We supply branded accessories to a large car maker's dealers and need a small dashboard companion robot. It has a screen for a face, a motion sensor, a voice and two side keys. Drivers who spend hours alone in the car want something that reacts when they brake, turn or hit a bump, and that listens and answers.

It must hold on a bare dashboard without drilling, lift off by hand when the car is parked in hot sun, and hold again afterwards. Some owners will put it on a flat magnetic phone holder instead. From the seats, no screws or shell joints may show. Our customer reopens the price every year, so the cost must not hang on special parts or long handwork.

The maker is a consumer-electronics firm with a toolroom, machining, moulding, pressing, die cutting, board assembly and sample printing. Nearby suppliers offer castings, springs, rubber, sheet metal, plating, cells and displays.

| Need | Target or limit |
|---|---|
| Yearly volume | 20,000 |
| Size over everything | 72 x 72 mm, 65 mm high |
| Mass | 100 g at most |
| Picture | 40 mm diagonal or more |
| Supply | 5 V by USB-C, 4.5 W at most |
| USB plug grip | up to 12.35 x 6.5 mm |
| Running unplugged | 10 hours of ordinary use at room temperature |
| Cabin while working | -20 to 70 °C |
| Shock on the dashboard | 5 g, sideways or fore and aft |
| Thumb on a key | 50 N without damage |
| Magnetic holder | flat face, 40 mm across |
| Works price | 22 US dollars, falling 3% a year |

## Design

**What the brief asks in numbers**

At the 100 g limit, a 5 g shock pulls on the dashboard with 0.1 x 5 x 9.81 = 4.9 N. That is small. The 50 N thumb is the largest load, and it must not reach a switch. Heat is the hardest condition, because the electronics add their own warmth to a 70 °C cabin.

**1. The screen does all the acting**

A turning head would need a motor, a bearing and a joint in the shell, and the brief rules out visible joints. So there are no driven axes. A 1.54 inch panel measures 39 mm and falls short. A 1.83 inch touch panel has an active area of 35 x 29.5 mm, a 46 mm diagonal. It comes laminated behind a 43 x 35.8 mm glass.

**2. One flat board low down**

An upright board behind the face would need small extra boards and wires for the keys, the microphone and the USB socket. A flat board 5 mm above the shell's edge puts all of them at its rim, 7 to 8 mm up. Everything is soldered in one pass, which serves the price. The controller module, with its radio, sits on it too, and so will the motion sensor, which isn't drawn yet.

**3. A flat cell above the board**

The mean draw is 85 mA, so 10 hours take 850 mAh. A cylindrical 18650 cell would do, but at about 45 g it uses nearly half the mass allowance, and it is 65 mm long. A 1,000 mAh pouch cell, 8 x 30 x 42 mm, weighs 19 g. Standing on the same tray its centre would be 28 mm up; lying flat it is 17 mm up, which lowers the tipping moment. It is a high-temperature grade for -20 to 85 °C. The display cable passes about 1.4 mm above it, which leaves room for swelling.

**4. The voice goes out at the rear**

Below the glass only about 12 mm of height remains, and base and board take 6 of it. A 20 mm speaker can't fit there, and the floor is closed by the mount. It therefore faces rearward, 26 mm up. A horn and a foam ring lead its sound to a grille of five slots.

**5. A one-piece shell, closed from below**

Front and rear halves would make simpler moulds but put a joint across the gloss. A single dome with walls of about 2.1 mm needs four mould slides: face, rear and one for each key. At 20,000 a year the mould can carry them. Four screws enter from below and the pad hides them.

Plain ABS begins to soften near the 85 °C expected inside, and pure PC costs more. UV-stabilised PC-ABS lies between them and serves for dome, keys, base plate and carrier.

The display is taped to a ledge round a 40.2 x 33 mm window. The 8.1 g unit pulls with 0.4 N at 5 g, which is 2.3 kPa on 176 mm² of tape.

**6. Keys that spare their switches**

A loose cap with a metal spring means two more pieces to handle and a possible rattle. Each key instead carries two moulded arms, 1.2 x 1.1 mm, with their root 14.7 mm above the key's middle. Together they give about 0.6 N/mm.

- The click needs 1.6 N at the switch and about 0.1 N for the arms, so 1.7 N.
- From rest the key moves 0.7 mm: 0.25 in the switch and 0.45 in a rubber buffer.
- Two carrier ribs then stop it. Each takes 25 N at a lever of 4.2 mm, on a section 1.1 x 4.5 mm: 25 x 4.2 / 3.71 = 28 MPa. PC-ABS yields near 50 MPa at room temperature, and lower at 85 °C. A push at the left key's end puts up to 50 x 6.3 / 6.6 = 48 N on one rib, or 54 MPa, so the ribs must become thicker.

**7. Holding on and coming off**

Permanent foam tape would hold, but it would not come off by hand. A clear polyurethane gel disc, 58.5 mm across, peels and sticks again. At the estimated 90 g the shock is 4.4 N, or 1.6 kPa of shear over 2,690 mm². Acting 22 mm up, it adds 4.9 kPa of pull at the disc's edge (97 N·mm / 19,700 mm³).

For the magnetic holder, a steel ring 40 mm across is sunk in the base plate. It is used with the pad peeled off. All screw heads lie below the plate's face.

**8. Power, heat and leads**

The charger limits its input to 0.8 A, tolerance included. A USB-C port may give up to 5.5 V, which makes 4.4 W; a limit of 0.9 A would let in 4.95 W. It serves the robot first and charges with what is left. In a hot cabin the controller dims the backlight and lowers the voice. A temperature switch under the cell, still to be added to the model, is to shut the robot down at 85 °C.

The antenna is stuck on a mast of the carrier, its lower edge 8.5 mm above the cell and far from the steel ring. Cell and speaker leads end in plugs outside the tray. No lead is fixed to the dome. The display cable is 100 mm long, so it can be latched to the panel in front of the open face.

**Making the pieces**

- Dome: injection moulded PC-ABS in a polished cavity with four slides.
- Keys: PC-ABS, two-plate moulds.
- Base plate: PC-ABS, parted at its underside.
- Carrier: PC-ABS, with one rear slide for the speaker's horn.
- Main board: four-layer FR4, 1 mm thick, all parts on top.
- Mounting ring: DC01 steel, stamped, tumbled and zinc plated.
- Microphone boot: compression-moulded silicone.
- Buffers, pad, gel disc, cell tape, gasket and both meshes: die cut from sheet.
- Bought: display and its cable, cell, speaker, microphone, controller module, antenna, connectors, switches, and one size of screw, 2 x 6, in all six places.

**Assembly and service**

1. Bond the ring into the base plate. Solder the board, push the boot over the microphone and plug in the antenna.
2. Lay the board on the base plate's posts and pins.
3. Glue the speaker into the carrier and add its mesh and gasket. Set the carrier on the board and drive two screws from below.
4. Stick on the antenna, tape in the cell, plug in the speaker, latch the display cable into the board, and plug in the cell.
5. Put the microphone mesh and both keys, with their buffers, into the dome. Stake the keys with a hot tip.
6. Lower the dome. The keys' ramps spring past the plungers. Drive four screws.
7. Draw the cable out through the face, latch it to the display, and press the display onto its ledge.
8. Stick on the pad and the gel disc.

For service the pad comes off and is renewed. A notch in the base plate's edge takes a prying tool.

**Check against the brief**

- Volume, 20,000: met; 80 a day over 250 working days, or 80 minutes of one mould at a minute a shot.
- Size: met, about 64 x 64 x 57.5 mm over the keys.
- Mass: met by estimate, 90 g.
- Picture: met, 46 mm.
- Supply: met; the charger's limit of 0.8 A, tolerance included, gives 4.4 W at 5.5 V. Charging is a little slower for it.
- Plug grip: to be tested; the recess is 13 x 7 mm at its floor. The largest grip, if square-cornered, would just touch corners of 1 mm there, so they are 0.5 mm, which clears it by about 0.2 mm.
- 10 hours: missed until the more heat-proof cell is chosen, which must hold at least 850 mAh. The present type runs long enough on the current budget, which has the radio off and the backlight dimmed: 1,000 / 85 = 11.8 hours for a new cell. With radio and full light always on, expect about 6.
- -20 to 70 °C: missed at full use on the cable. I estimate 17 K of self-heating, so it would shut down from about 68 °C. When hot, the controller therefore dims the backlight and lowers the voice until the rise stays below 15 K less the temperature switch's tolerance; how far has to be measured. At the mean draw it should run at 70 °C; to be tested, as is the start at -20 °C.
- 5 g shock: to be tested, with hot and dusty gel.
- Off by hand in hot sun, and holding again: to be tried on real dashboards; the gel must let go before the pad's glue.
- Reacting, listening and answering: reacting is missed until the motion sensor is added; then all three are to be tried on the road. Answers must work with the radio off, or the 10 hours fail.
- 50 N on a key: missed at the left key's end until the stop ribs are thicker; then to be tested, including what the buffer passes to the switch.
- Magnetic holder: to be tested; the ring lies 0.14 mm below the plate's face.
- No screws or shell joints in sight: met with the pad on, though the slides leave faint lines. On a magnetic holder the pad is off, and the screw wells underneath are uncovered; a film must be added to hide them.
- Price: not costed. The single board, moulded key springs, PC-ABS and single screw size serve it; the special cell weighs against it. Quotes and a timed assembly must be set against 22 dollars, less 3% each year, before release.

Weak spots remain. Nothing protects the cell in a car parked in the sun except taking the robot down. Some owners will forget, and an overheated cell can catch fire, so it must be a type rated for storage, fully charged, at the highest temperature measured inside a robot parked in the hottest sun; that may cost capacity and price, and whether such a cell fits the tray must be checked with the cell makers. The cell charges only between 0 and 60 °C, and I expect it to reach 60 °C in a cabin of about 43 °C. There is no water seal.

The model that follows doesn't have the more heat-proof cell, temperature switch, motion sensor, thicker stop ribs or film over the wells yet, and that holds up its release. The charger limit and the hot-cabin dimming are settings, due before the first delivery.

design.py (build123d, millimetres) builds the pieces and their assembly, and ends with product, the parts list, where each made piece names the folder of its shop programs. Its other words: bodies: what moves as one, the first standing still; joins: how the copies of a body hold; joints: a tree, each at 0 in the pose drawn; flexible: thin and springy; stops: copies that meet at the end of a range; followers: pushed along until they touch; cables: drawn only; order: each copy with the way it comes from, and how far; show: about six seconds of the product at work; stands: false if it is held, hung or bolted down; mounted: what a wall, door or bench holds; set: formed after fitting; limbs: a latch, tab or flap that bends as part of its piece; yearly: how many are made in a year; spec: the ratings, loads, sizes and flows of such a product; aside: pushed off its place meanwhile. Part 1 of 2:

FILE: design.py
"""R1 CarMate: a dashboard companion with a screen for a face, a motion sensor, a voice and two side keys."""
import functools
import math

from build123d import *


# Pad. Every height below it counts from the shell's lower edge, which stands LIFT above the floor.
PAD_D, PAD_T = 58, 2
FILM_D, FILM_T = 58.5, 0.5
LIFT = PAD_T + FILM_T

# Skin: five Bezier guide ribs of the right half, each from the foot to the crest of the rim round the face.
SKIN = [
    [(0, -31.5, 0), (0, -31.4, 1.1), (0, -31.2, 2.3), (0, -30.9, 3.7), (0, -30.5, 5.2), (0, -30, 6.5)],  # chin
    [(23.3, -23.3, 0), (22.9, -23.5, 3.3), (23.1, -22.9, 7.1), (23.3, -22.7, 11.6), (21.9, -23.5, 14.3), (20.7, -23.3, 15.2)],  # cheek
    [(31.5, 0, 0), (31.2, -1.3, 8.5), (31, -5.4, 16.1), (27.8, -12.3, 25.9), (25.3, -19.8, 36.1), (23.4, -19.9, 35.8)],  # flank
    [(22.6, 23, 0), (22.7, 20.9, 24.8), (25.1, 13.3, 42.9), (25.9, -2.1, 45.9), (19.9, -19.1, 48.3), (17.9, -19.2, 46.5)],  # temple
    [(0, 32.5, 0), (0, 30.9, 35), (0, 27.4, 55.3), (0, 6.2, 57.5), (0, -19.4, 55.1), (0, -19.8, 52.3)],  # spine
]
ROOM = [  # the same ribs a wall of 2.1 further in, ending on the back of the face wall
    [(0, -29.5, 0), (0, -28.5, 4.6), (0, -28.2, 6.2), (0, -28.5, 5), (0, -25.7, 5.6), (0, -18, 10.8)],
    [(21.9, -21.9, 0), (21.3, -21.6, 4.5), (21.6, -22.1, 9.4), (18.1, -23.1, 12.4), (20.2, -23.9, 10.7), (19.6, -17.7, 13.7)],
    [(29.5, 0, 0), (28.9, -3.1, 9), (28.3, -7.6, 17.7), (25.5, -11.3, 26.2), (24.9, -13.1, 32.2), (23.6, -15.9, 34.4)],
    [(21.2, 21.6, 0), (23.1, 17, 21.5), (23.4, 12.8, 37.2), (21.5, 3.4, 45), (19.2, -6.8, 47.4), (15.6, -14.7, 47.8)],
    [(0, 30.5, 0), (0, 28.8, 30.1), (0, 26.5, 48.1), (0, 12.1, 52.8), (0, -4.1, 53.6), (0, -14.4, 52.1)],
]
RING_POINTS = 64
FOOT_R = 0.6  # round of the lower edge
FOOT_ROUND = [(1.5 * FOOT_R, -0.15), (0, 0.05), (-0.1, 2 * FOOT_R)]  # its Bezier line: inward, up
RIM_ROLL = 0.6  # how far the rim rolls over before it falls into the dish
DISH_IN, DISH_DOWN = 0.15, 0.3  # the dish is hollow: it falls steeply first, by these shares of its width and depth
DRAFT, RIB_DRAFT, ROOT_R = 1, 0.6, 0.4

# Face and display
FACE_Z, FACE_Y, FACE_LEAN = 30, -18.5, 5
FACE = Plane(Location((0, FACE_Y, FACE_Z), (90 - FACE_LEAN, 0, 0)))
GLASS_W, GLASS_H, GLASS_R, GLASS_T = 43, 35.8, 10, 0.8
GLASS_GAP = 0.2  # takes the seat's scatter and its shrinking at -20 C
DISH_UNDER = 0.15  # the dish runs on under the glass's edge, where the seat cuts it off
TAPE_T, LEDGE_W, FACE_WALL = 0.2, 1.4, 2.2
PANEL_W, PANEL_H, PANEL_R, PANEL_T = 39.2, 31.8, 8, 1.9  # 1.83 inch IPS panel, active area 35 x 29.5
PANEL_BACK = GLASS_T + PANEL_T
DISPLAY_SOCKET_UP = 9  # the flex's socket on the panel's back, above its middle
FLEX_X, FLEX_W, FLEX_T, FLEX_BEND = 11.1, 9.5, 0.15, 1.2  # 18 ways at 0.5
FLEX_END_T, FLEX_END_L, FLEX_TIP, FLEX_SLOT_Z, FLEX_GRIP = 0.3, 4, 0.5, 1, 0.14  # stiffened ends, as the TE 1734839 socket takes them
FLEX_RISE_Y, FLEX_LOOP_Y, FLEX_LOOP_Z, FLEX_LOOP_H = -15, 14, 22.5, 14.5

# Board and what it carries
BOARD_Z, BOARD_T, BOARD_D = 5, 1, 54
BOARD_TOP = BOARD_Z + BOARD_T
BOARD_FRONT, BOARD_SIDE, BOARD_REAR, BOARD_TONGUE = -18.4, 24.8, 29.3, 11.4
BOARD_SCREWS = [(-21.2, -12.2), (22.3, 9)]
BOARD_PINS = [(-x, y) for x, y in BOARD_SCREWS]
BOARD_SCREW_HOLE, PIN_HOLE, PIN_D = 2.2, 2, 1.9
RADIO_AT, RADIO_TURN = (-4, 2), 90
RADIO_W, RADIO_L, RADIO_H, RADIO_JACK = 18, 19.2, 3.2, (6, 7.14)  # ESP32-S3-WROOM-1U with its U.FL jack
FLEX_SOCKET_Y = -12.5
WIRE_SOCKET_X, WIRE_Y, WIRE_SOCKET_MOUTH, WIRE_PITCH, WIRE_Z = 20.9, 2.9, 2.6, 1, 1.5  # JST SH, side entry; the plugs stand clear of tray and board
WIRE_PLUG_OUT, WIRE_D, WIRE_BEND, PLUG_GRIP = 2, 0.7, 2.1, 0.04
WIRE_PLUG_X = WIRE_SOCKET_X + WIRE_SOCKET_MOUTH + WIRE_PLUG_OUT

# USB Type-C receptacle and the room for its plug's grip
USB_W, USB_H, USB_L = 8.94, 3.26, 7.35
USB_MOUTH = 30.6
USB_Y, USB_Z = USB_MOUTH - USB_L / 2, BOARD_TOP + USB_H / 2
USB_LEGS = [(side * 4.32, y, slot) for side in (-1, 1) for y, slot in ((3.105, 1.7), (-1.075, 1.4))]
PORT_W, PORT_H, PORT_FLOOR = 9.5, 3.9, 30.75
GRIP_W, GRIP_H, GRIP_R = 13, 7, 0.5

# Keys. Each hangs on two spring arms that are staked to the dome, and rides on its switch's plunger.
KEY_Y, KEY_Z = -4.5, 6.8
LEFT_KEY = dict(side=-1, wide=6, high=3.5, tip=31.5)
RIGHT_KEY = dict(side=1, wide=4, high=2.3, tip=31.6)
TIP_TURN, TIP_LEAN = 5, 4  # the tip follows the wall
KEY_SEAT, KEY_FLOAT, KEY_PLAY = 27.9, 0.3, 0.15  # the float takes up the preload and the board's scatter
FLANGE_W, FLANGE_H, FLANGE_T, KEY_LEAD_IN = 8.6, 5.2, 2.1, 0.7
ARM_W, ARM_T, ARM_PITCH, ARM_ROOT, ANCHOR_H, YOKE_H = 1.2, 1.1, 4.4, 14.7, 3.6, 1.4  # root: above the key's middle
STAKE_T, STAKE_OUT, STAKE_PLAY, STAKE_HEAD_W = 1.2, 1.3, 0.05, 3
BUFFER_W, BUFFER_H, BUFFER_T, BUFFER_R, BUFFER_ROOM = 4, 2.4, 1, 0.5, 0.15
SWITCH_W, SWITCH_L, SWITCH_H, PLUNGER_OUT, SWITCH_TRAVEL = 4.7, 3.5, 1.65, 1, 0.25  # side-push tactile switch
KEY_PRELOAD = 0.15  # keys are drawn as moulded: the plunger (1.6 N) holds them so much further out on their arms (0.1 N)
KEY_OVER = 0.45  # what the buffer gives at the stop; 0.1 of it comes before the click
KEY_BACK = KEY_SEAT - KEY_FLOAT - FLANGE_T
ANCHOR_X, STAKE_Z = KEY_BACK + ARM_T, KEY_Z + ARM_ROOT + YOKE_H + STAKE_PLAY
SWITCH_X = KEY_BACK + KEY_PRELOAD - PLUNGER_OUT - SWITCH_L / 2
KEY_STROKE = SWITCH_TRAVEL + KEY_OVER - KEY_PRELOAD
STOP_DRAFT = 0.05  # what the stop ribs lose on their way down to the key's middle
KEY_STOP = KEY_BACK - KEY_STROKE + STOP_DRAFT
KEY_REST, KEY_SWING = (math.degrees(way / ARM_ROOT) for way in (-KEY_PRELOAD, KEY_STROKE))

# Microphone
MIC_HOLE_D, MIC_HOLE_Z = 2, 8
MIC_Y, MIC_W, MIC_L, MIC_H = -15, 4.72, 3.76, 1.25  # top-port MEMS
MIC_SEAT_Y, MIC_SEAT_LEAN, MIC_SEAT_W = -19.2, 12, 5.2
MIC_MESH_W, MIC_MESH_H, MIC_MESH_R = 4.8, 3.8, 0.8
BOOT_W, BOOT_H, BOOT_REAR, BOOT_BORE = 7.2, 4, -12, 1.8
BOOT_SQUEEZE, NOSE_SQUEEZE = 0.6, 0.5  # 15% of its height, 17% of its front wall
BOOT_STRETCH, BOOT_BORE_Z = 1.06, MIC_HOLE_Z - BOARD_TOP + 0.2

# Screws, base plate and mounting ring
SCREW_D, SCREW_L, HEAD_D, HEAD_H = 2, 6, 3.8, 1.66  # pan head, thread-forming
BOSS_D, BOSS_Z, BOSS_TOP_Z, TIE_T, PILOT_D = 4, 3.5, 16.3, 1.1, 1.6
FRONT_BOSSES, REAR_BOSSES = ([(side * x, y) for side in (-1, 1)] for x, y in ((16.5, -21), (15.5, 20.1)))
BOSSES = FRONT_BOSSES + REAR_BOSSES
BOSS_TOP = Plane(Location((0, REAR_BOSSES[0][1] - BOSS_D / 2, BOSS_TOP_Z), (DRAFT, 0, 0)))  # the rear bosses end here, clear of the wall
PILOT_DEPTH, FRONT_PILOT_DEPTH = 5.4, 7.3
BASE_T, BASE_FIT, LIP_W = 2, 0.997, 1.9
PRY_W, PRY_DEEP = 6, 2.5
GATE_FLAT_X = 28.8
WELL_D, WELL_WALL, WELL_HOLE, WELL_WEB = 4.4, 1.4, 2.4, 5.6
DOME_SCREW_Z, BOARD_SCREW_Z = BOSS_Z - 1.3, BOARD_Z - 1
RING_OD, RING_ID, RING_T, RING_SUNK = 40, 20, 0.76, 0.9

# Cell and carrier
CELL_T, CELL_W, CELL_L, CELL_BOARD, CELL_Y, CELL_ROOM = 8, 30, 42, 4, 2.45, 0.5  # pouch cell 803040
CELL_TAPE_L, CELL_TAPE_W, CELL_TAPE_T, PATCH_R = 30, 20, 0.5, 1.5
TRAY_Z, TRAY_T, TRAY_RIM, RIB_T = 11, 1.5, 5.5, 1
TRAY_TOP = TRAY_Z + TRAY_T
CELL_Z = TRAY_TOP + CELL_TAPE_T
BAY_X, BAY_FRONT, BAY_REAR = CELL_L / 2 + CELL_ROOM, CELL_Y - CELL_W / 2 - CELL_ROOM, CELL_Y + CELL_W / 2 + CELL_ROOM
BAY_WALL_L, BAY_WALLS, TRAY_MARGIN = 6.5, [(1, -5.5), (1, 9.5), (-1, 9.5)], 0.6
FRONT_WALL_X, FRONT_WALL_L, TRAY_NOSE_Y = -7, 18, -16.6
FLEX_NOTCH_W, PLUG_NOTCH_W, PLUG_NOTCH_X = 15, 5.4, 20.5
MAST_Y, MAST_L, MAST_TOP = -3.9, 16, 36
STOP_RIB_L, STOP_RIB_PITCH, BOOT_RIB_L, BOOT_RIB_PITCH = 4.5, 6.6, 3.6, 4.8

# Speaker and grille
SPEAKER_D, SPEAKER_H, SPEAKER_RIM, SPEAKER_RIM_H = 20, 4, 1.6, 0.5
SPEAKER_TRAY, SPEAKER_FLOOR, SPEAKER_CUP, SPEAKER_VENT = 2, 14.6, 10, 1.6
SPEAKER_Y, SPEAKER_Z = 21.8, 26
SPEAKER_SEAT = SPEAKER_Y - 2 * SPEAKER_RIM_H
POCKET_D, HORN_D, BASKET_HOLE = 20.3, 23.6, 16.8
HORN_Y, HORN_LEAN, HORN_BEND = 25.2, 14, 39  # the horn's lip follows the shell: its middle, lean and radius
HORN = Plane(Location((0, HORN_Y, SPEAKER_Z), (HORN_LEAN - 90, 0, 0)))
GASKET_OD, GASKET_ID, GASKET_T, MESH_T = 24.2, 18.2, 2, 0.2  # the dome squeezes the gasket by 30%
GRILLE_SLOTS, GRILLE_SLOT_W, GRILLE_PITCH = (9, 14, 15.5, 14, 9), 1.5, 3.1
BULKHEAD = Plane(Location((0, SPEAKER_SEAT - TRAY_T - 0.2, TRAY_TOP), (90 - RIB_DRAFT, 0, 0)))  # its front face
STAY_X, STAY_T, STAY_Z, STAY_OVER, STAY_PLAY = 6, 1, 32, 37.6, 0.05  # ribs in the crown that take the gasket's push off the bulkhead

# Antenna, on the outer face of the carrier's mast
ANTENNA_W, ANTENNA_L, ANTENNA_T, COAX_D, COAX_Y = 6, 15, 0.2, 0.8, 5.2
MAST_FACE = Plane(Location((-BAY_X - TRAY_T, MAST_Y, TRAY_TOP), (0, RIB_DRAFT - 90, 0)))
ANTENNA_UP = MAST_TOP - TRAY_TOP - ANTENNA_W / 2 - 0.5

ON_FLOOR = (Align.CENTER, Align.CENTER, Align.MIN)
FLEX_SOCKETS = [Location((FLEX_X, FLEX_SOCKET_Y, BOARD_TOP)), FACE.location * Location((FLEX_X, DISPLAY_SOCKET_UP, -PANEL_BACK), (0, 180, 0))]


def bezier(points, t):
    n = len(points) - 1
    return sum((Vector(p) * (math.comb(n, k) * t**k * (1 - t) ** (n - k)) for k, p in enumerate(points)), Vector())


def girdle(five):
    """Points of the smooth closed line through one point of each rib and their mirror images, starting at the chin."""
    eight = [*map(Vector, five), *(Vector(-x, y, z) for x, y, z in five[3:0:-1])]
    share = lambda a: (1 + 2 * (math.cos(a) + math.cos(2 * a) + math.cos(3 * a)) + math.cos(4 * a)) / 8
    return [sum((p * share(math.tau * (i / RING_POINTS - k / 8)) for k, p in enumerate(eight)), Vector()) for i in range(RING_POINTS)]


def hoop(points):
    return Wire([Edge.make_spline(points, periodic=True)])


def foot(inset, z, ribs=SKIN):
    """The outline of the foot, moved in and up."""
    return girdle([Vector(rib[0]) - Vector(rib[0]).normalized() * inset + Vector(0, 0, z) for rib in ribs])


def girdles(ribs, count=40):
    return [girdle([bezier(rib, k / count) for rib in ribs]) for k in range(count + 1)]


def crest():
    return girdle([rib[-1] for rib in SKIN])


def dish_girdles(count=14):
    """From the crest over the rim's roll and down to the glass."""
    straight_x, straight_y, runs = GLASS_W / 2 - GLASS_R, GLASS_H / 2 - GLASS_R, []
    for top, before in zip(crest(), girdle([rib[-2] for rib in SKIN])):
        seen = Vector(top.X, (top.Z - FACE_Z) / math.cos(math.radians(FACE_LEAN)))
        corner = Vector(max(-straight_x, min(straight_x, seen.X)), max(-straight_y, min(straight_y, seen.Y)))
        land = FACE.offset(-2 * DISH_UNDER).from_local_coords(corner + (seen - corner).normalized() * (GLASS_R - DISH_UNDER))
        gap = (seen - corner).length - GLASS_R
        roll = top + (top - before).normalized() * RIM_ROLL * math.tanh(0.6 * gap / RIM_ROLL)
        fall = land - roll
        runs.append([top, roll, roll + Vector(fall.X * DISH_IN, fall.Y * DISH_DOWN, fall.Z * DISH_IN), land])
    return [[bezier(run, k / count) for run in runs] for k in range(1, count + 1)]


def lofted(rows):
    """One smooth surface through the girdles, shut by a flat face at each end."""
    wall = Face.make_surface_from_array_of_points([row + row[:1] for row in rows], tol=0.01, min_deg=3, max_deg=5)
    ends = [edge for edge in wall.edges() if (edge @ 0 - edge @ 1).length < 0.001]
    return Solid(Shell([wall, *(Face(Wire([edge])) for edge in ends)]))


@functools.cache
def skin():
    """The dome's outside, as one solid."""
    round_off = [foot(p.X, p.Y) for p in (bezier(FOOT_ROUND, k / 10) for k in range(11))]
    with BuildPart() as outside:
        add(lofted(girdles(SKIN) + dish_girdles()))
        with BuildPart(mode=Mode.SUBTRACT):  # rounds the lower edge
            Box(2 * PAD_D, 2 * PAD_D, 3 * FOOT_R)
            add(lofted(round_off), mode=Mode.SUBTRACT)
    return outside.part


@functools.cache
def room():
    """The space inside the dome's wall."""
    back = FACE.offset(-FACE_WALL)
    return lofted(girdles([[*rib[:-1], Vector(rib[-1]).project_to_plane(back)] for rib in ROOM]))


def rear(y, z):
    """A sketch plane that looks to the rear."""
    return Plane((0, y, z), x_dir=(-1, 0, 0), z_dir=(0, 1, 0))


def key_plane(side):
    """The plane of the seat on which a key's anchor lies, about the key's middle; it looks outward."""
    return Plane((side * ANCHOR_X, KEY_Y, KEY_Z), x_dir=(0, side, 0), z_dir=(side, 0, 0))


def mic_seat_y(z):
    return MIC_SEAT_Y + (z - MIC_HOLE_Z) * math.tan(math.radians(MIC_SEAT_LEAN))


def pilot(d, depth):
    """A cored hole with draft and a lead-in, d across halfway along the screw's grip."""
    radius = lambda z: d / 2 + (PILOT_DEPTH / 2 - z) * math.tan(math.radians(RIB_DRAFT))
    with BuildPart() as pin:
        with BuildSketch(Plane.XZ):
            Polygon((0, 0), (d / 2 + 0.3, 0), (radius(0.3), 0.3), (radius(depth), depth), (0, depth), align=None)
        revolve(axis=Axis.Z)
    return pin.part


def rear_bosses():
    """Two tubes, cored right through, that stand off the wall on two thin ribs each."""
    with BuildPart() as bosses:
        with BuildSketch(Plane.XY.offset(BOSS_Z)):
            with Locations(*REAR_BOSSES):
                Circle(BOSS_D / 2)
        extrude(amount=BOSS_TOP_Z, taper=-RIB_DRAFT)
        with BuildSketch(Plane.XY.offset(BOSS_Z + 0.5)):
            with Locations(*REAR_BOSSES), GridLocations(BOSS_D - TIE_T - 0.1, 1, 2, 1):
                Rectangle(TIE_T, 2 * BOSS_D, align=(Align.CENTER, Align.MIN))
        extrude(amount=BOSS_TOP_Z, taper=-RIB_DRAFT)
        split(bisect_by=BOSS_TOP, keep=Keep.BOTTOM)
        with Locations(*[(x, y, BOSS_Z) for x, y in REAR_BOSSES]):
            add(pilot(PILOT_D, BOSS_TOP_Z), mode=Mode.SUBTRACT)
    return bosses.part


def stays():
    """Two ribs that hang from the crown. Their ramps draw the speaker's bulkhead back as the dome comes down."""
    back = lambda z: BULKHEAD.origin.Y - STAY_PLAY + (z - TRAY_TOP) * math.tan(math.radians(RIB_DRAFT))
    top = STAY_Z + 20
    with BuildPart() as ribs:
        with BuildSketch(Plane.XY.offset(STAY_Z)):
            with Locations((-STAY_X, SPEAKER_SEAT), (STAY_X, SPEAKER_SEAT)):
                Rectangle(STAY_T, SPEAKER_D)
        extrude(amount=top - STAY_Z, taper=-RIB_DRAFT)
        with BuildSketch(Plane.YZ):
            Polygon((back(STAY_Z) - 2.2, STAY_Z), (back(STAY_Z) - 1, STAY_Z), (back(STAY_Z + 2), STAY_Z + 2), (back(STAY_OVER), STAY_OVER),
                    (HORN_Y, STAY_OVER), (HORN_Y, top), (back(STAY_Z) - 7.5, top), align=None)
        extrude(amount=2 * STAY_X, both=True, mode=Mode.INTERSECT)
    return ribs.part


@functools.cache
def dome_hollow():
    """The room less its bosses, ribs and seats, with the pilot holes and the channel that the USB socket rides up."""
    with BuildPart() as hollow:
        add(room())
        for x, y in FRONT_BOSSES:
            with BuildSketch(Plane.XY.offset(BOSS_Z)):
                with Locations((x, y)):
                    Circle(BOSS_D / 2)
            extrude(amount=10, taper=-RIB_DRAFT, mode=Mode.SUBTRACT)
            with BuildSketch(Plane((x, y, BOSS_Z + 0.5), x_dir=(x, y, 0))):  # rib that ties the boss to the wall
                with Locations((PILOT_D, 0)):
                    Rectangle(BOSS_D, RIB_T, align=(Align.MIN, Align.CENTER))
            extrude(amount=10, taper=-RIB_DRAFT, mode=Mode.SUBTRACT)
            with Locations((x, y, BOSS_Z)):
                add(pilot(PILOT_D, FRONT_PILOT_DEPTH))
        for side in (-1, 1):  # seats for the key's flange and its anchor, and the rib that is staked over the anchor
            for x, z, wide in ((KEY_SEAT, KEY_Z - FLANGE_H / 2 - 0.3, FLANGE_W + 0.8), (ANCHOR_X, KEY_Z + ARM_ROOT, ARM_PITCH + ARM_W), (KEY_BACK - STAKE_OUT, STAKE_Z, STAKE_T)):
                with BuildSketch(Plane.XY.offset(z)):
                    with Locations((side * (x + 3.02), KEY_Y)):
                        Rectangle(6, wide)
                extrude(amount=20, taper=-RIB_DRAFT, mode=Mode.SUBTRACT)
        add([rear_bosses(), stays()], mode=Mode.SUBTRACT)
        low, high = BOARD_TOP - 0.2, MIC_HOLE_Z + 4
        with BuildSketch(Plane.YZ):  # seat for the microphone's boot
            Polygon((-31, low), (mic_seat_y(low), low), (mic_seat_y(high), high), (-31, high), align=None)
        extrude(amount=MIC_SEAT_W / 2, both=True, mode=Mode.SUBTRACT)
        with BuildPart() as channel:
            with BuildSketch():
                with Locations((0, PORT_FLOOR - 1.75)):
                    Rectangle(PORT_W + 0.2, 4)
            extrude(amount=USB_Z + PORT_H / 2, taper=RIB_DRAFT)
            fillet(channel.edges().group_by(Axis.Z)[-1].filter_by(Axis.Y), PORT_H / 2 - 0.1)
    return hollow.part


def face_openings():
    """Glass seat, the panel's window behind its ledge, and the microphone hole."""
    slant = (GLASS_T + TAPE_T) * math.tan(math.radians(FACE_LEAN))  # the seat draws forward, not square to the leaning glass
    with BuildPart() as tools:
        with BuildSketch(FACE.offset(-GLASS_T - TAPE_T)):
            with Locations((0, slant / 2)):
                RectangleRounded(GLASS_W + 2 * GLASS_GAP, GLASS_H + 2 * GLASS_GAP + slant, GLASS_R + GLASS_GAP)
        extrude(amount=4, dir=(0, -1, 0))
        with BuildSketch(FACE.offset(-FACE_WALL - 0.3)):
            RectangleRounded(GLASS_W - 2 * LEDGE_W, GLASS_H - 2 * LEDGE_W, GLASS_R - LEDGE_W)
        extrude(amount=FACE_WALL, dir=(0, -1, 0))
        with Locations(Location((0, MIC_SEAT_Y + 0.5, MIC_HOLE_Z), (90, 0, 0))):
            Cone(MIC_HOLE_D / 2 - 0.08, MIC_HOLE_D / 2 + 0.04, 13, align=ON_FLOOR)
    return tools.part


def rear_openings():
    """Room for the USB-C plug's grip, and the grille."""
    with BuildPart() as tools:
        with BuildSketch(rear(PORT_FLOOR, USB_Z)):
            RectangleRounded(GRIP_W, GRIP_H, GRIP_R)
        extrude(amount=3, taper=-3 * DRAFT)
        with BuildSketch(rear(SPEAKER_Y + 1, SPEAKER_Z)):
            for k, length in enumerate(GRILLE_SLOTS):
                with Locations((0, (k - len(GRILLE_SLOTS) // 2) * GRILLE_PITCH)):
                    SlotOverall(length, GRILLE_SLOT_W)
        extrude(amount=10)
    return tools.part


def key_opening(side, wide, high, tip):
    with BuildPart() as tool:
        with BuildSketch(key_plane(side).offset(KEY_SEAT - ANCHOR_X - 0.3)):
            SlotOverall(wide + 2 * KEY_PLAY, high + 2 * KEY_PLAY)
        extrude(amount=tip - KEY_SEAT + 1)
    return tool.part


@functools.cache
def moulded_dome():
    with BuildPart() as dome:
        add(skin())
        add(dome_hollow(), mode=Mode.SUBTRACT)
        add([face_openings(), rear_openings(), key_opening(**LEFT_KEY), key_opening(**RIGHT_KEY)], mode=Mode.SUBTRACT)
    return dome.part


def make_dome():
    high = ANCHOR_H - YOKE_H
    with BuildPart() as dome:
        add(moulded_dome())
        for side in (-1, 1):  # a hot tip spreads the lower end of each rib over the key's anchor
            for thick, mode in ((2 * STAKE_OUT, Mode.SUBTRACT), (STAKE_OUT * STAKE_T / STAKE_HEAD_W, Mode.ADD)):
                with BuildSketch(key_plane(side).offset(-ARM_T)):
                    with Locations((0, STAKE_Z - KEY_Z + high / 2)):
                        Rectangle(STAKE_HEAD_W, high)
                extrude(amount=-thick, mode=mode)
    return dome.part


def key(side, wide, high, tip):
    with BuildPart() as cap:
        with BuildSketch():
            SlotOverall(wide, high)
        extrude(amount=tip - ANCHOR_X + 1, taper=DRAFT)
        split(bisect_by=Plane(Location((0, 0, tip - ANCHOR_X), (-TIP_LEAN, -side * TIP_TURN, 0))), keep=Keep.BOTTOM)
        fillet(cap.faces().sort_by(Axis.Z)[-1].edges(), 0.4)
        with BuildSketch():  # flange
            RectangleRounded(FLANGE_W, FLANGE_H, 0.8)
        extrude(amount=FLANGE_T - ARM_T, taper=DRAFT)
        with BuildSketch() as frame:  # two spring arms, and the anchor that straddles the dome's rib
            RectangleRounded(FLANGE_W, FLANGE_H, 0.8)
            Rectangle(ARM_PITCH + ARM_W, ARM_ROOT + ANCHOR_H, align=(Align.CENTER, Align.MIN))
            with Locations((0, FLANGE_H / 2)):
                RectangleRounded(ARM_PITCH - ARM_W, ARM_ROOT - FLANGE_H / 2, 2 * ROOT_R, align=(Align.CENTER, Align.MIN), mode=Mode.SUBTRACT)
            with Locations((0, ARM_ROOT + YOKE_H)):
                Rectangle(STAKE_T + 3 * STAKE_PLAY, ANCHOR_H, align=(Align.CENTER, Align.MIN), mode=Mode.SUBTRACT)
            fillet(frame.vertices().filter_by(lambda v: abs(abs(v.X) - (ARM_PITCH + ARM_W) / 2) < 0.01), ROOT_R)
        extrude(amount=-ARM_T)
        split(bisect_by=Plane(Location((0, KEY_LEAD_IN - FLANGE_H / 2, -ARM_T), (-45, 0, 0))))  # rides over the plunger as the dome comes down
        with BuildSketch(Plane.XY.offset(-ARM_T)):  # pocket for the buffer
            RectangleRounded(BUFFER_W + 2 * BUFFER_ROOM, BUFFER_H + 2 * BUFFER_ROOM, BUFFER_R)
        extrude(amount=BUFFER_T, taper=DRAFT, mode=Mode.SUBTRACT)
    return cap.part


def make_left_key():
    return key(**LEFT_KEY)


def make_right_key():
    return key(**RIGHT_KEY)


def base_recesses():
    """What is sunk into the base plate from below: the ring's seat and six screw wells."""
    with BuildPart() as tools:
        with BuildSketch():
            Circle(RING_OD / 2 + 0.2)
            Circle(RING_ID / 2 - 0.2, mode=Mode.SUBTRACT)
        extrude(amount=RING_SUNK, taper=3 * DRAFT)
        for spots, seat, top in ((BOSSES, DOME_SCREW_Z, BOSS_Z), (BOARD_SCREWS, BOARD_SCREW_Z, BOARD_Z)):
            with Locations(*spots):
                Cone(WELL_D / 2, WELL_D / 2 - seat * math.tan(math.radians(DRAFT)), seat, align=ON_FLOOR)
                Cylinder(WELL_HOLE / 2, top, align=ON_FLOOR)
    return tools.part


def make_base_plate():
    fitted = scale(room(), BASE_FIT, about=(0, 0, 0))
    with BuildPart() as base:
        Box(2 * PAD_D, 2 * PAD_D, BOSS_Z, align=ON_FLOOR)
        with BuildSketch(Plane.XY.offset(BASE_T)):  # all but the locating lip is sunk to the plate's thickness
            add(Face(hoop(foot(LIP_W, 0, ROOM))))
        extrude(amount=BOSS_Z, mode=Mode.SUBTRACT)
        fillet(base.edges().filter_by_position(Axis.Z, BASE_T - 0.01, BASE_T + 0.01), ROOT_R + 0.1)
        with BuildSketch(Plane.XY.offset(BASE_T)):  # keeps the wall even over the ring's seat
            Circle(RING_OD / 2 + 1.6)
            Circle(RING_ID / 2 - 1.6, mode=Mode.SUBTRACT)
        extrude(amount=RING_SUNK, taper=30)
        for spots, top in ((BOSSES, BOSS_Z), (BOARD_SCREWS, BOARD_Z)):
            with BuildSketch(Plane.XY.offset(top)):
                with Locations(*spots):
                    Circle(WELL_D / 2 + WELL_WALL)
            extrude(amount=BASE_T - top - 0.5, taper=-DRAFT)
        with BuildSketch(Plane.XY.offset(BOSS_Z)):  # webs that join each well fully to the lip
            with Locations(*[Location((x, y), math.degrees(math.atan2(y, x))) for x, y in BOSSES + BOARD_SCREWS]):
                Rectangle(2 * WELL_D, WELL_WEB, align=(Align.MIN, Align.CENTER))
        extrude(amount=BASE_T - BOSS_Z - 0.5, taper=-DRAFT)
        add(fitted, mode=Mode.INTERSECT)
        with BuildSketch():
            with Locations(ROOM[0][0]):  # notch to pry the plate out by
                RectangleRounded(PRY_W, 2 * PRY_DEEP, 0.8)
            with Locations((GATE_FLAT_X, 0)):  # flat that keeps the gate's stub off the dome
                Rectangle(LIP_W, PAD_D, align=(Align.MIN, Align.CENTER))
        extrude(amount=BOSS_Z, taper=-DRAFT, mode=Mode.SUBTRACT)
        with BuildSketch(Plane.XY.offset(BOARD_Z)):  # posts under the board's pins, and a rib under its tongue
            with Locations(*BOARD_PINS):
                Circle(BOSS_D / 2 - 0.2)
            with Locations((0, BOARD_REAR - 2.4)):
                Rectangle(RIB_T + 0.2, 6)
        extrude(amount=BASE_T - BOARD_Z - 0.5, taper=-DRAFT)
        with BuildSketch(Plane.XY.offset(BOARD_Z)):  # pins that locate board and carrier
            with Locations(*BOARD_PINS):
                Circle(PIN_D / 2)
        extrude(amount=BOARD_T + 2)
        chamfer(base.edges().group_by(Axis.Z)[-1], 0.4)
        with BuildSketch():  # tongue that fills the dome's channel under the USB socket and clocks the plate
            with Locations((0, PORT_FLOOR + 0.05)):
                Rectangle(PORT_W - 0.2, PORT_FLOOR - BOARD_REAR - 0.1, align=(Align.CENTER, Align.MAX))
        extrude(amount=BOARD_TOP - 0.3, taper=DRAFT)
        with BuildSketch():
            with Locations((0, BOARD_REAR - 0.8)):
                Rectangle(PORT_W - 0.6, 3)
        extrude(amount=BOSS_Z, taper=DRAFT)
        add(base_recesses(), mode=Mode.SUBTRACT)
    return base.part


def basket_hole():
    with BuildPart() as tool:
        with BuildSketch(rear(SPEAKER_SEAT, SPEAKER_Z)):
            Circle(BASKET_HOLE / 2)
        extrude(amount=-TRAY_T - 0.3)
    return tool.part


def roots(part, z):
    """The edges where ribs and posts stand on the flat face at height z."""
    floor = part.faces().filter_by(Plane.XY).filter_by(lambda face: abs(face.center().Z - z) < 0.001).sort_by(SortBy.AREA)[-1]
    return [edge for wire in floor.inner_wires() for edge in wire.edges()]


def make_carrier():
    side_x, front_y = BAY_X + TRAY_T + TRAY_MARGIN, BAY_FRONT - TRAY_T - TRAY_MARGIN
    ear, (leg_x, leg_y), nose = FLANGE_W / 2, BOARD_SCREWS[1], BOOT_W / 2
    leg_out = leg_x + BOSS_D / 2 + TRAY_MARGIN
    sill, bulkhead = HORN_D / 2 + 0.8, SPEAKER_SEAT - TRAY_T
    with BuildPart() as carrier:
        with BuildSketch(Plane.XY.offset(TRAY_Z)) as floor:
            half = [(nose, TRAY_NOSE_Y), (nose, front_y), (side_x + 0.2, front_y), (side_x + 0.2, KEY_Y - ear - 0.5),
                    (KEY_STOP, KEY_Y - ear), (KEY_STOP, KEY_Y + ear), (side_x, KEY_Y + ear), (side_x, leg_y - 2.8), (leg_out, leg_y - 1.6),
                    (leg_out, leg_y + 2.5), (BAY_X - 0.5, BAY_REAR - CELL_ROOM), (sill + 0.5, BAY_REAR - CELL_ROOM), (sill + 0.5, SPEAKER_SEAT)]
            Polygon(*half, *[(-x, y) for x, y in reversed(half)], align=None)
            with Locations((FLEX_X, BAY_FRONT + CELL_ROOM)):  # leaves the flex socket's latch open from above
                Rectangle(FLEX_NOTCH_W, FLEX_NOTCH_W, align=(Align.CENTER, Align.MAX), mode=Mode.SUBTRACT)
            with Locations((PLUG_NOTCH_X, WIRE_Y)):  # and the cell's socket and plug
                Rectangle(2 * (side_x - PLUG_NOTCH_X), PLUG_NOTCH_W, align=(Align.MIN, Align.CENTER), mode=Mode.SUBTRACT)
            fillet(floor.vertices().filter_by(lambda v: abs(v.Y - KEY_Y - ear) > 0.5 or abs(v.X) > KEY_STOP - 0.1), ROOT_R)
            with Locations((-side_x, COAX_Y)):  # slit that grips the antenna's lead
                SlotOverall(2 * (side_x - BAY_X), COAX_D, mode=Mode.SUBTRACT)
        extrude(amount=TRAY_T)
        with BuildSketch(Plane.XZ):  # the ears' upper edges lead the keys past them
            for side in (-1, 1):
                with Locations((side * KEY_STOP, TRAY_TOP)):
                    RegularPolygon(KEY_LEAD_IN, 4)
        extrude(amount=-KEY_Y + ear + 1, mode=Mode.SUBTRACT)
        with BuildSketch(Plane.XY.offset(TRAY_TOP)):  # the cell's bay, open for the leads and the flex
            with Locations(*[(side * (BAY_X + TRAY_T / 2), y) for side, y in BAY_WALLS]):
                Rectangle(TRAY_T, BAY_WALL_L)
            with Locations((FRONT_WALL_X, BAY_FRONT - TRAY_T / 2)):
                Rectangle(FRONT_WALL_L, TRAY_T)
            with Locations(*[(side * (sill - 3), (BAY_REAR + bulkhead) / 2 + 0.25) for side in (-1, 1)]):
                Rectangle(2 * RIB_T, bulkhead - BAY_REAR + 0.5)
        extrude(amount=TRAY_RIM, taper=DRAFT)
        with BuildSketch(Plane.XY.offset(TRAY_TOP)):  # mast that lifts the antenna above the cell
            with Locations((-BAY_X - TRAY_T / 2, MAST_Y)):
                Rectangle(TRAY_T, MAST_L)
        extrude(amount=MAST_TOP - TRAY_TOP, taper=RIB_DRAFT)
        with BuildPart():  # bulkhead that the speaker's rim rests on
            with BuildSketch(rear(SPEAKER_SEAT, SPEAKER_Z)):
                Circle(HORN_D / 2 + 0.1)
                Polygon((-sill, TRAY_TOP - SPEAKER_Z), (sill, TRAY_TOP - SPEAKER_Z), (HORN_D / 2, 1), (-HORN_D / 2, 1), align=None)
            extrude(amount=-2 * TRAY_T)
            split(bisect_by=BULKHEAD, keep=Keep.BOTTOM)
        with BuildPart():  # horn from the speaker to the grille
            with BuildSketch(rear(SPEAKER_SEAT, SPEAKER_Z)):
                Circle(HORN_D / 2)
                Circle(POCKET_D / 2, mode=Mode.SUBTRACT)
            extrude(amount=10, taper=DRAFT)
            with Locations(HORN.offset(-HORN_BEND)):
                Cylinder(HORN_BEND - MESH_T, 2 * HORN_D, rotation=(90, 0, 0), mode=Mode.INTERSECT)
        add(basket_hole(), mode=Mode.SUBTRACT)
        with BuildSketch(Plane.XY.offset(BOARD_TOP)):  # four legs
            with Locations(*BOARD_SCREWS, *BOARD_PINS):
                Circle(BOSS_D / 2)
        extrude(amount=TRAY_Z - BOARD_TOP, taper=-DRAFT)
        for spots, d in ((BOARD_SCREWS, PILOT_D), (BOARD_PINS, PIN_HOLE)):
            with Locations(*[(x, y, BOARD_TOP) for x, y in spots]):
                add(pilot(d, PILOT_DEPTH), mode=Mode.SUBTRACT)
        with BuildSketch(Plane.XY.offset(TRAY_Z)):  # ribs that stop the keys, on both sides of each switch
            with Locations((0, KEY_Y)), GridLocations(2 * KEY_STOP - STOP_RIB_L, STOP_RIB_PITCH, 2, 2):
                Rectangle(STOP_RIB_L, RIB_T + 0.1)
        extrude(amount=KEY_Z - TRAY_Z, taper=RIB_DRAFT)
        with BuildSketch(Plane.XY.offset(TRAY_Z)):  # ribs that press the boot onto the board
            with Locations((0, BOOT_REAR - BOOT_RIB_L / 2 - ROOT_R)), GridLocations(BOOT_RIB_PITCH, 1, 2, 1):
                Rectangle(RIB_T + 0.1, BOOT_RIB_L)
        extrude(amount=BOARD_TOP + BOOT_H - BOOT_SQUEEZE - TRAY_Z, taper=DRAFT)
        fillet(roots(carrier.part, TRAY_Z) + roots(carrier.part, TRAY_TOP), ROOT_R)
    return carrier.part


def make_board():
    with BuildPart() as board:
        with BuildSketch() as outline:
            Circle(BOARD_D / 2)
            with Locations((0, BOARD_FRONT)):
                Rectangle(2 * BOARD_SIDE, BOARD_D, align=(Align.CENTER, Align.MIN), mode=Mode.INTERSECT)
            Rectangle(BOARD_TONGUE, BOARD_REAR, align=(Align.CENTER, Align.MIN))
            with Locations(*REAR_BOSSES):
                Circle(BOSS_D / 2 + 0.6, mode=Mode.SUBTRACT)
                Rectangle(BOSS_D + 1.2, 2 * BOSS_D, align=(Align.CENTER, Align.MIN), mode=Mode.SUBTRACT)
            fillet(outline.vertices().filter_by(lambda v: abs(v.X) < BOARD_SIDE - 1 and abs(v.Y) > 10 and abs(v.Y - REAR_BOSSES[0][1]) > 0.01), 0.6)
            with Locations(*BOARD_SCREWS):
                Circle(BOARD_SCREW_HOLE / 2, mode=Mode.SUBTRACT)
            with Locations(*BOARD_PINS):
                Circle(PIN_HOLE / 2, mode=Mode.SUBTRACT)
            for x, y, slot in USB_LEGS:
                with Locations((x, USB_Y - y)):
                    SlotOverall(slot, 0.6, rotation=90, mode=Mode.SUBTRACT)
        extrude(amount=BOARD_T)
    return board.part


def boot_chamber():
    """The pocket that stretches over the microphone, and the chimney above its port."""
    with BuildPart() as tool:
        Box(MIC_W / BOOT_STRETCH, MIC_L / BOOT_STRETCH, MIC_H, align=ON_FLOOR)
        with BuildSketch():
            RectangleRounded(MIC_W - 1.4, MIC_L - 1.2, 0.5)
        extrude(amount=BOOT_H - 0.8)
    return tool.part


def make_mic_boot():
    nose = lambda z: mic_seat_y(BOARD_TOP + z) + MESH_T - NOSE_SQUEEZE - MIC_Y
    with BuildPart() as boot:
        with BuildSketch(Plane.YZ):
            Polygon((nose(0), 0), (BOOT_REAR - MIC_Y, 0), (BOOT_REAR - MIC_Y, BOOT_H), (nose(BOOT_H), BOOT_H), align=None)
        extrude(amount=BOOT_W / 2, both=True)
        fillet(boot.edges().filter_by(lambda e: abs(e.center().Z - BOOT_H / 2) < 0.1), 0.6)
        add(boot_chamber(), mode=Mode.SUBTRACT)
        with Locations(Location((0, 0, BOOT_BORE_Z), (90, 0, 0))):
            Cylinder(BOOT_BORE / 2, BOOT_W, align=ON_FLOOR, mode=Mode.SUBTRACT)
    return boot.part


def disc(d, thick, hole=0):
    with BuildPart() as flat:
        with BuildSketch():
            Circle(d / 2)
            if hole:
                Circle(hole / 2, mode=Mode.SUBTRACT)
        extrude(amount=thick)
    return flat.part


def patch(wide, high, thick, corner=PATCH_R):
    with BuildPart() as flat:
        with BuildSketch():
            RectangleRounded(wide, high, corner)
        extrude(amount=thick)
    return flat.part


def make_pad():
    return disc(PAD_D, PAD_T)


def make_adhesive_disc():
    return disc(FILM_D, FILM_T)


def make_mounting_ring():  # for a magnetic car mount, used with the pad peeled off
    return disc(RING_OD, RING_T, RING_ID)


def make_key_buffer():  # passes on the 1.6 N of the click, and spares the switch the rest of a hard push
    return patch(BUFFER_W, BUFFER_H, BUFFER_T, BUFFER_R)


def make_cell_tape():
    return patch(CELL_TAPE_L, CELL_TAPE_W, CELL_TAPE_T)


def make_mic_mesh():  # keeps dust and drops off the microphone, and damps the duct's resonance near 5 kHz
    return patch(MIC_MESH_W, MIC_MESH_H, MESH_T, MIC_MESH_R)


def on_the_lip(radius, thick, hole=0):
    """A flat disc or ring, as it lies bent over the horn's lip."""
    with BuildPart() as sheet:
        for d, mode in ((GASKET_OD, Mode.ADD), (hole, Mode.SUBTRACT)):
            if d:
                for reach in (radius - 3, radius + thick + 1):
                    with BuildSketch(Plane.XY.offset(reach - HORN_BEND)):
                        Ellipse(reach * math.tan(d / 2 / (radius + thick / 2)), d / 2)
                loft(mode=mode)
        with Locations(Location((0, 0, -HORN_BEND), (90, 0, 0))):
            Cylinder(radius + thick, 2 * GASKET_OD, mode=Mode.INTERSECT)
            Cylinder(radius, 2 * GASKET_OD, mode=Mode.SUBTRACT)
    return sheet.part


def make_speaker_mesh():  # lies on the lip, clear of the cone's stroke
    return on_the_lip(HORN_BEND - MESH_T, MESH_T)


def make_speaker_gasket():
    return on_the_lip(HORN_BEND, GASKET_T, GASKET_ID)


# Bought parts


def make_cover_glass():
    with BuildPart() as glass:
        with BuildSketch():
            RectangleRounded(GLASS_W, GLASS_H, GLASS_R)
        extrude(amount=-GLASS_T)
        chamfer(glass.edges().group_by(Axis.Z)[-1], 0.12)
    return glass.part


def make_glass_tape():
    with BuildPart() as tape:
        with BuildSketch(Plane.XY.offset(-GLASS_T)):
            RectangleRounded(GLASS_W - 0.2, GLASS_H - 0.2, GLASS_R - 0.1)
            RectangleRounded(GLASS_W - 2 * LEDGE_W, GLASS_H - 2 * LEDGE_W, GLASS_R - LEDGE_W, mode=Mode.SUBTRACT)
        extrude(amount=-TAPE_T)
    return tape.part


def make_display_panel():
    with BuildPart() as panel:
        with BuildSketch(Plane.XY.offset(-GLASS_T)):
            RectangleRounded(PANEL_W, PANEL_H, PANEL_R)
        extrude(amount=-PANEL_T)
        chamfer(panel.edges().group_by(Axis.Z)[0], 0.3)
    return panel.part


def make_display_flex():  # 100 long: its loop over the cell reaches 75 out of the face, or lets the dome lie beside the base
    in_socket = lambda at, out: tuple((at * Location((0, -FLEX_TIP - out, FLEX_SLOT_Z))).position)[1:]
    on_board, on_panel = FLEX_SOCKETS
    turn_y, slot_z = in_socket(on_board, FLEX_END_L + FLEX_BEND + 0.1)
    with BuildPart() as flex:
        with BuildSketch(Plane.YZ):
            with BuildLine():
                FilletPolyline(in_socket(on_board, 0), (turn_y, slot_z), (turn_y, slot_z + 2 * FLEX_BEND), (FLEX_RISE_Y, TRAY_Z), (FLEX_RISE_Y, FLEX_LOOP_Z),
                               (FLEX_LOOP_Y, FLEX_LOOP_Z), (FLEX_LOOP_Y, FLEX_LOOP_Z + FLEX_LOOP_H), in_socket(on_panel, 2.5 * FLEX_END_L), in_socket(on_panel, 0),
                               radius=[FLEX_BEND] * 3 + [2 * FLEX_BEND, 3 * FLEX_BEND, 3 * FLEX_BEND, 2 * FLEX_BEND])
                offset(amount=FLEX_T / 2)
            make_face()
        extrude(amount=FLEX_W / 2, both=True)
        for at in FLEX_SOCKETS:  # stiffeners
            with Locations(Location((-FLEX_X, 0, 0)) * at * Location((0, -FLEX_TIP, FLEX_SLOT_Z))):
                Box(FLEX_W, FLEX_END_L, FLEX_END_T, align=(Align.CENTER, Align.MAX, Align.CENTER))
    return flex.part


def flex_socket():
    with BuildPart() as socket:
        with Locations((0, -0.75, 0)):
            Box(13.1, 2.8, 2, align=ON_FLOOR)
        with Locations((0, -2.95, 0)):
            Box(14.4, 1.6, 2, align=ON_FLOOR)  # the latch
        with Locations((0, 1.1, 0)), GridLocations(0.5, 1, 18, 1):
            Box(0.2, 1, 0.2, align=ON_FLOOR)
        with Locations((0, -2.4, FLEX_SLOT_Z)):
            Box(FLEX_W + 0.1, 4, FLEX_END_T, mode=Mode.SUBTRACT)
        with Locations(*[(0, -1.5, FLEX_SLOT_Z + side * FLEX_END_T / 2) for side in (-1, 1)]):
            Box(FLEX_W + 0.1, 1.5, FLEX_GRIP)  # the row of sprung contacts and the shut latch's wedge, which the cable's end spreads apart
    return socket.part


def make_flex_socket():
    return flex_socket()


def make_display_socket():
    return flex_socket()


def make_switch_body():
    with BuildPart() as body:
        Box(SWITCH_L, SWITCH_W, SWITCH_H, align=ON_FLOOR)
        with GridLocations(1.7, SWITCH_W + 0.8, 2, 2):
            Box(0.6, 1, 0.15, align=ON_FLOOR)
        with Locations((SWITCH_L / 2, 0, KEY_Z - BOARD_TOP)):
            Box(2 * (PLUNGER_OUT + SWITCH_TRAVEL), 2.7, 1.1, mode=Mode.SUBTRACT)
    return body.part


def make_switch_plunger():
    with BuildPart() as plunger:
        with Locations((SWITCH_L / 2, 0, KEY_Z - BOARD_TOP)):
            Box(2 * PLUNGER_OUT, 2.6, 1)
        chamfer(plunger.edges().group_by(Axis.X)[-1], 0.2)
    return plunger.part


def make_usb_socket():  # USB Type-C, 16 contacts, mouth 8.34 x 2.56 and 6.2 deep
    with BuildPart() as socket:
        mouth = rear(USB_L / 2, USB_H / 2)
        with BuildSketch(mouth):
            RectangleRounded(USB_W, USB_H, 1.5)
        extrude(amount=-USB_L)
        with BuildSketch(mouth):
            RectangleRounded(8.34, 2.56, 1.2)
        extrude(amount=-6.2, mode=Mode.SUBTRACT)
        with BuildSketch(mouth.offset(-6.2)):
            Rectangle(6.69, 0.7)
        extrude(amount=4.45)
        with Locations(*[(x, -y, -BOARD_T + 0.05) for x, y, slot in USB_LEGS]):
            Box(0.3, 0.9, BOARD_T + USB_H / 2, align=ON_FLOOR)
    return socket.part


def make_microphone():
    with BuildPart() as mic:
        Box(MIC_W, MIC_L, MIC_H, align=ON_FLOOR)
        with Locations((0, 0, MIC_H)):
            Hole(0.4, 0.4)
    return mic.part


def make_radio_module():
    with BuildPart() as module:
        with BuildSketch():
            RectangleRounded(RADIO_W - 2.3, RADIO_L - 1.7, 0.4)
            with Locations(RADIO_JACK):
                Rectangle(5, 5, mode=Mode.SUBTRACT)
        extrude(amount=RADIO_H)
        Box(RADIO_W, RADIO_L, 0.8, align=ON_FLOOR)
        with Locations(RADIO_JACK):
            Cylinder(1, 2.05, align=ON_FLOOR)
    return module.part


def make_antenna_plug():  # U.FL
    with BuildPart() as plug:
        Cylinder(1.4, 2, align=ON_FLOOR)
        with Locations((2, 0, 1.35)):
            Box(3, 1.6, 1.3)
        Cylinder(1 - PLUG_GRIP / 2, 0.9, align=ON_FLOOR, mode=Mode.SUBTRACT)
    return plug.part


def make_antenna():
    return patch(ANTENNA_W, ANTENNA_L, ANTENNA_T, ROOT_R)


def wire_socket(ways):
    with BuildPart() as socket:
        with Locations((WIRE_SOCKET_MOUTH, 0, 0)):
            Box(4.25, ways * WIRE_PITCH + 2, 2.9, align=(Align.MAX, Align.CENTER, Align.MIN))
        with Locations((-2, 0, 0)), GridLocations(1, WIRE_PITCH, 1, ways):
            Box(1, 0.2, 0.2, align=ON_FLOOR)
        with Locations((WIRE_SOCKET_MOUTH, 0, WIRE_Z)):
            Box(6, ways * WIRE_PITCH + 0.6, 1.8, mode=Mode.SUBTRACT)
        with Locations((WIRE_SOCKET_MOUTH, 0, WIRE_Z - 1)):
            Box(6, ways * WIRE_PITCH - 0.8, 0.4, mode=Mode.SUBTRACT)  # keyway
    return socket.part


def wire_plug(ways):
    with BuildPart() as plug:
        with Locations((WIRE_SOCKET_MOUTH - 1.45, 0, WIRE_Z)):
            Box(2.9, ways * WIRE_PITCH + 0.6 + PLUG_GRIP, 1.8 + PLUG_GRIP)
        with Locations((WIRE_SOCKET_MOUTH - 1.45, 0, WIRE_Z - 0.95)):
            Box(2.9, ways * WIRE_PITCH - 0.9, 0.4)  # key
        with Locations((WIRE_SOCKET_MOUTH + WIRE_PLUG_OUT / 2, 0, WIRE_Z)):
            Box(WIRE_PLUG_OUT, ways * WIRE_PITCH + 1, 2.6)
    return plug.part


def make_cell_socket():
    return wire_socket(3)


def make_cell_plug():
    return wire_plug(3)


def make_speaker_socket():
    return wire_socket(2)


def make_speaker_plug():
    return wire_plug(2)


def make_cell():
    with BuildPart() as cell:
        with Locations((-CELL_BOARD / 2, 0, 0)):
            Box(CELL_L - CELL_BOARD, CELL_W, CELL_T, align=ON_FLOOR)
        fillet(cell.edges().filter_by(Axis.X), CELL_T * 0.3)
        chamfer(cell.faces().sort_by(Axis.X)[0].edges(), 0.4)
    return cell.part


def make_cell_protection():  # protection board and thermistor under polyimide tape
    with BuildPart() as tape:
        with Locations(((CELL_L - CELL_BOARD) / 2, 0, CELL_T / 2)):
            Box(CELL_BOARD, CELL_W - 1.5, CELL_T * 0.8)
        fillet(tape.edges().filter_by(Axis.Y), CELL_T * 0.12)
    return tape.part

def make_speaker_basket():
    a, b, g = SPEAKER_D / 2 - SPEAKER_RIM - 0.8, SPEAKER_FLOOR / 2, -SPEAKER_RIM_H
    with BuildPart() as basket:
        with BuildSketch(Plane.XZ):
            Polygon((0, -SPEAKER_TRAY), (0, -SPEAKER_TRAY - 0.5), (b + 0.4, -SPEAKER_TRAY - 0.5), (a + 0.5, g - 0.5), (SPEAKER_D / 2, g - 0.5),
                    (SPEAKER_D / 2, g), (a, g), (b, -SPEAKER_TRAY), align=None)
        revolve(axis=Axis.Z)
        with PolarLocations((SPEAKER_CUP + SPEAKER_FLOOR) / 4, 6):
            Cylinder(SPEAKER_VENT / 2, 2 * SPEAKER_H, mode=Mode.SUBTRACT)
        with Locations((0, 0, -SPEAKER_H)):
            Cylinder(SPEAKER_CUP / 2, SPEAKER_H - SPEAKER_TRAY, align=ON_FLOOR)  # the magnet in its cup
        fillet(basket.edges().group_by(Axis.Z)[0], 0.5)
    return basket.part


def make_speaker_cone():
    a, g, c = SPEAKER_D / 2 - SPEAKER_RIM, -SPEAKER_RIM_H, SPEAKER_CUP * 0.36
    roll, low = 0.07 * SPEAKER_D, -SPEAKER_TRAY + 0.6
    with BuildPart() as cone:
        with BuildSketch(Plane.XZ):
            with BuildLine():
                for up in (0, 0.25):
                    Line((a - 0.02, g + up), (a - 0.8, g + up))
                    ThreePointArc((a - 0.8, g + up), (a - 0.8 - roll / 2, g + up + 0.1 * roll), (a - 0.8 - roll, g + up))
                    Line((a - 0.8 - roll, g + up), (c, low + up))
                    ThreePointArc((c, low + up), (c / 2, low + up + 0.19 * c), (0, low + up + 0.25 * c))
                Line((a - 0.02, g), (a - 0.02, g + 0.25))
                Line((0, low + 0.25 * c), (0, low + 0.25 * c + 0.25))
            make_face()
        revolve(axis=Axis.Z)
    return cone.part


def make_speaker_rim():
    with BuildPart() as rim:
        with BuildSketch():
            Circle(SPEAKER_D / 2)
            Circle(SPEAKER_D / 2 - SPEAKER_RIM, mode=Mode.SUBTRACT)
        extrude(amount=-SPEAKER_RIM_H)
    return rim.part


TERMINAL_UP, TERMINAL_BACK = (SPEAKER_FLOOR + SPEAKER_CUP) / 4, SPEAKER_TRAY + 1.3


def make_speaker_terminals():
    with BuildPart() as terminals:
        with Locations((0, TERMINAL_UP, -TERMINAL_BACK + 0.2)):
            Box(3.8, 1.7, 0.6, align=ON_FLOOR)
        with Locations((0, TERMINAL_UP, -TERMINAL_BACK)), GridLocations(2, 1, 2, 1):
            Cylinder(0.7, 0.2, align=ON_FLOOR)
    return terminals.part


def make_screw():
    with BuildPart() as screw:
        with BuildSketch(Plane.XZ) as section:
            Polygon((0, -SCREW_L), (0.2, -SCREW_L), (SCREW_D / 2, 1.6 - SCREW_L), (SCREW_D / 2, 0), (HEAD_D / 2, 0), (HEAD_D / 2, HEAD_H), (0, HEAD_H), align=None)
            fillet(section.vertices().group_by(Axis.Y)[-1].sort_by(Axis.X)[-1], 0.7)
        revolve(axis=Axis.Z)
        with BuildSketch(Plane.XY.offset(HEAD_H)):  # cross recess
            Rectangle(2, 0.5)
            Rectangle(0.5, 2)
        extrude(amount=-0.9, mode=Mode.SUBTRACT)
    return screw.part


SHELL = Location((0, 0, LIFT))
ON_BOARD = SHELL * Location((0, 0, BOARD_TOP))
AT_FACE = SHELL * FACE.location
AT_SPEAKER = SHELL * rear(SPEAKER_Y, SPEAKER_Z).location
AT_CELL = SHELL * Location((0, CELL_Y, CELL_Z))
AT_RADIO = ON_BOARD * Location(RADIO_AT, RADIO_TURN)
AT_ANTENNA_PLUG = AT_RADIO * Location((*RADIO_JACK, 1.15), 108)
AT_LEFT_SWITCH = ON_BOARD * Location((-SWITCH_X, KEY_Y), 180)
AT_RIGHT_SWITCH = ON_BOARD * Location((SWITCH_X, KEY_Y))
AT_CELL_SOCKET = ON_BOARD * Location((WIRE_SOCKET_X, WIRE_Y))
AT_SPEAKER_SOCKET = ON_BOARD * Location((-WIRE_SOCKET_X, WIRE_Y), 180)

if __name__ == "__main__":
    screw, key_buffer, switch_body, switch_plunger = make_screw(), make_key_buffer(), make_switch_body(), make_switch_plunger()
    assembly = Compound(children=[
        SHELL * make_dome(),  # Dome-1
        AT_FACE * make_cover_glass(),  # Cover glass-1
        AT_FACE * make_glass_tape(),  # Glass tape-1
        AT_FACE * make_display_panel(),  # Display panel-1
        SHELL * FLEX_SOCKETS[1] * make_display_socket(),  # Display socket-1
        SHELL * Location((FLEX_X, 0, 0)) * make_display_flex(),  # Display flex-1
        SHELL * key_plane(-1).location * make_left_key(),  # Left key-1
        SHELL * key_plane(1).location * make_right_key(),  # Right key-1
        *[SHELL * key_plane(side).offset(-ARM_T).location * key_buffer for side in (-1, 1)],  # Key buffer
        SHELL * MAST_FACE.location * Location((ANTENNA_UP, 0, 0)) * make_antenna(),  # Antenna-1
        SHELL * make_base_plate(),  # Base plate-1
        SHELL * Location((0, 0, RING_SUNK - RING_T)) * make_mounting_ring(),  # Mounting ring-1
        Location((0, 0, FILM_T)) * make_pad(),  # Pad-1
        Location((0, 0, 0)) * make_adhesive_disc(),  # Adhesive disc-1
        SHELL * Location((0, 0, BOARD_Z)) * make_board(),  # Main board-1
        AT_RADIO * make_radio_module(),  # Radio module-1
        AT_ANTENNA_PLUG * make_antenna_plug(),  # Antenna plug-1
        ON_BOARD * Location((0, USB_Y)) * make_usb_socket(),  # USB socket-1
        ON_BOARD * Location((0, MIC_Y)) * make_microphone(),  # Microphone-1
        ON_BOARD * Location((0, MIC_Y)) * make_mic_boot(),  # Microphone boot-1
        SHELL * Location((0, MIC_SEAT_Y, MIC_HOLE_Z), (-90 - MIC_SEAT_LEAN, 0, 0)) * make_mic_mesh(),  # Microphone mesh-1
        SHELL * FLEX_SOCKETS[0] * make_flex_socket(),  # Flex socket-1
        *[at * switch_body for at in (AT_LEFT_SWITCH, AT_RIGHT_SWITCH)],  # Switch body
        *[at * switch_plunger for at in (AT_LEFT_SWITCH, AT_RIGHT_SWITCH)],  # Switch plunger
        AT_CELL_SOCKET * make_cell_socket(),  # Cell socket-1
        AT_CELL_SOCKET * make_cell_plug(),  # Cell plug-1
        AT_SPEAKER_SOCKET * make_speaker_socket(),  # Speaker socket-1
        AT_SPEAKER_SOCKET * make_speaker_plug(),  # Speaker plug-1
        SHELL * make_carrier(),  # Carrier-1
        SHELL * Location((0, CELL_Y, TRAY_TOP)) * make_cell_tape(),  # Cell tape-1
        AT_CELL * make_cell(),  # Cell-1
        AT_CELL * make_cell_protection(),  # Cell protection-1
        AT_SPEAKER * make_speaker_basket(),  # Speaker basket-1
        AT_SPEAKER * make_speaker_cone(),  # Speaker cone-1
        AT_SPEAKER * make_speaker_rim(),  # Speaker rim-1
        AT_SPEAKER * make_speaker_terminals(),  # Speaker terminals-1
        SHELL * HORN.location * make_speaker_mesh(),  # Speaker mesh-1
        SHELL * HORN.location * make_speaker_gasket(),  # Speaker gasket-1
        *[SHELL * Location((x, y, BOARD_SCREW_Z), (180, 0, 0)) * screw for x, y in BOARD_SCREWS],  # Screw
        *[SHELL * Location((x, y, DOME_SCREW_Z), (180, 0, 0)) * screw for x, y in BOSSES],  # Screw
    ])


def lead(d, finish, *way):
    """A wire through points of the shell's frame, each with its heading."""
    return {"d": d, "finish": finish, "through": [["body", [x, y, z + LIFT], list(heading)] for (x, y, z), heading in way]}


def into_plug(side, y):
    """The last two points of a wire that comes down outside the tray and turns into its plug."""
    z = BOARD_TOP + WIRE_Z
    return ((side * (WIRE_PLUG_X + WIRE_BEND), y, z + WIRE_BEND), (0, 0, -1)), ((side * WIRE_PLUG_X, y, z), (-side, 0, 0))


def cell_lead(across, finish):  # its bow gives the slack to draw the plug
    y, top = WIRE_Y + across, CELL_Z + CELL_T
    return lead(WIRE_D, finish, (((CELL_L - CELL_BOARD) / 2, y, top - 0.8), (0, 0, 1)), ((BAY_X + 0.7, y, top + 3.5), (1, 0, 0)),
                ((WIRE_PLUG_X, y, top), (0.1, 0, -1)), *into_plug(1, y))


def speaker_lead(side, finish):
    apart, top = side * WIRE_PITCH / 2, SPEAKER_Z + TERMINAL_UP
    return lead(WIRE_D, finish, ((side, SPEAKER_Y - TERMINAL_BACK, top), (0, -1, 0)), ((-7, 11 - apart, top - 3), (-1, -0.2, -0.4)),
                ((-BAY_X, 9 - apart, CELL_Z + CELL_T + 2.5), (-1, -0.1, -0.4)), ((-WIRE_PLUG_X, 6.5 - apart, CELL_Z + 4), (-0.3, -0.5, -1)), *into_plug(-1, WIRE_Y - apart))
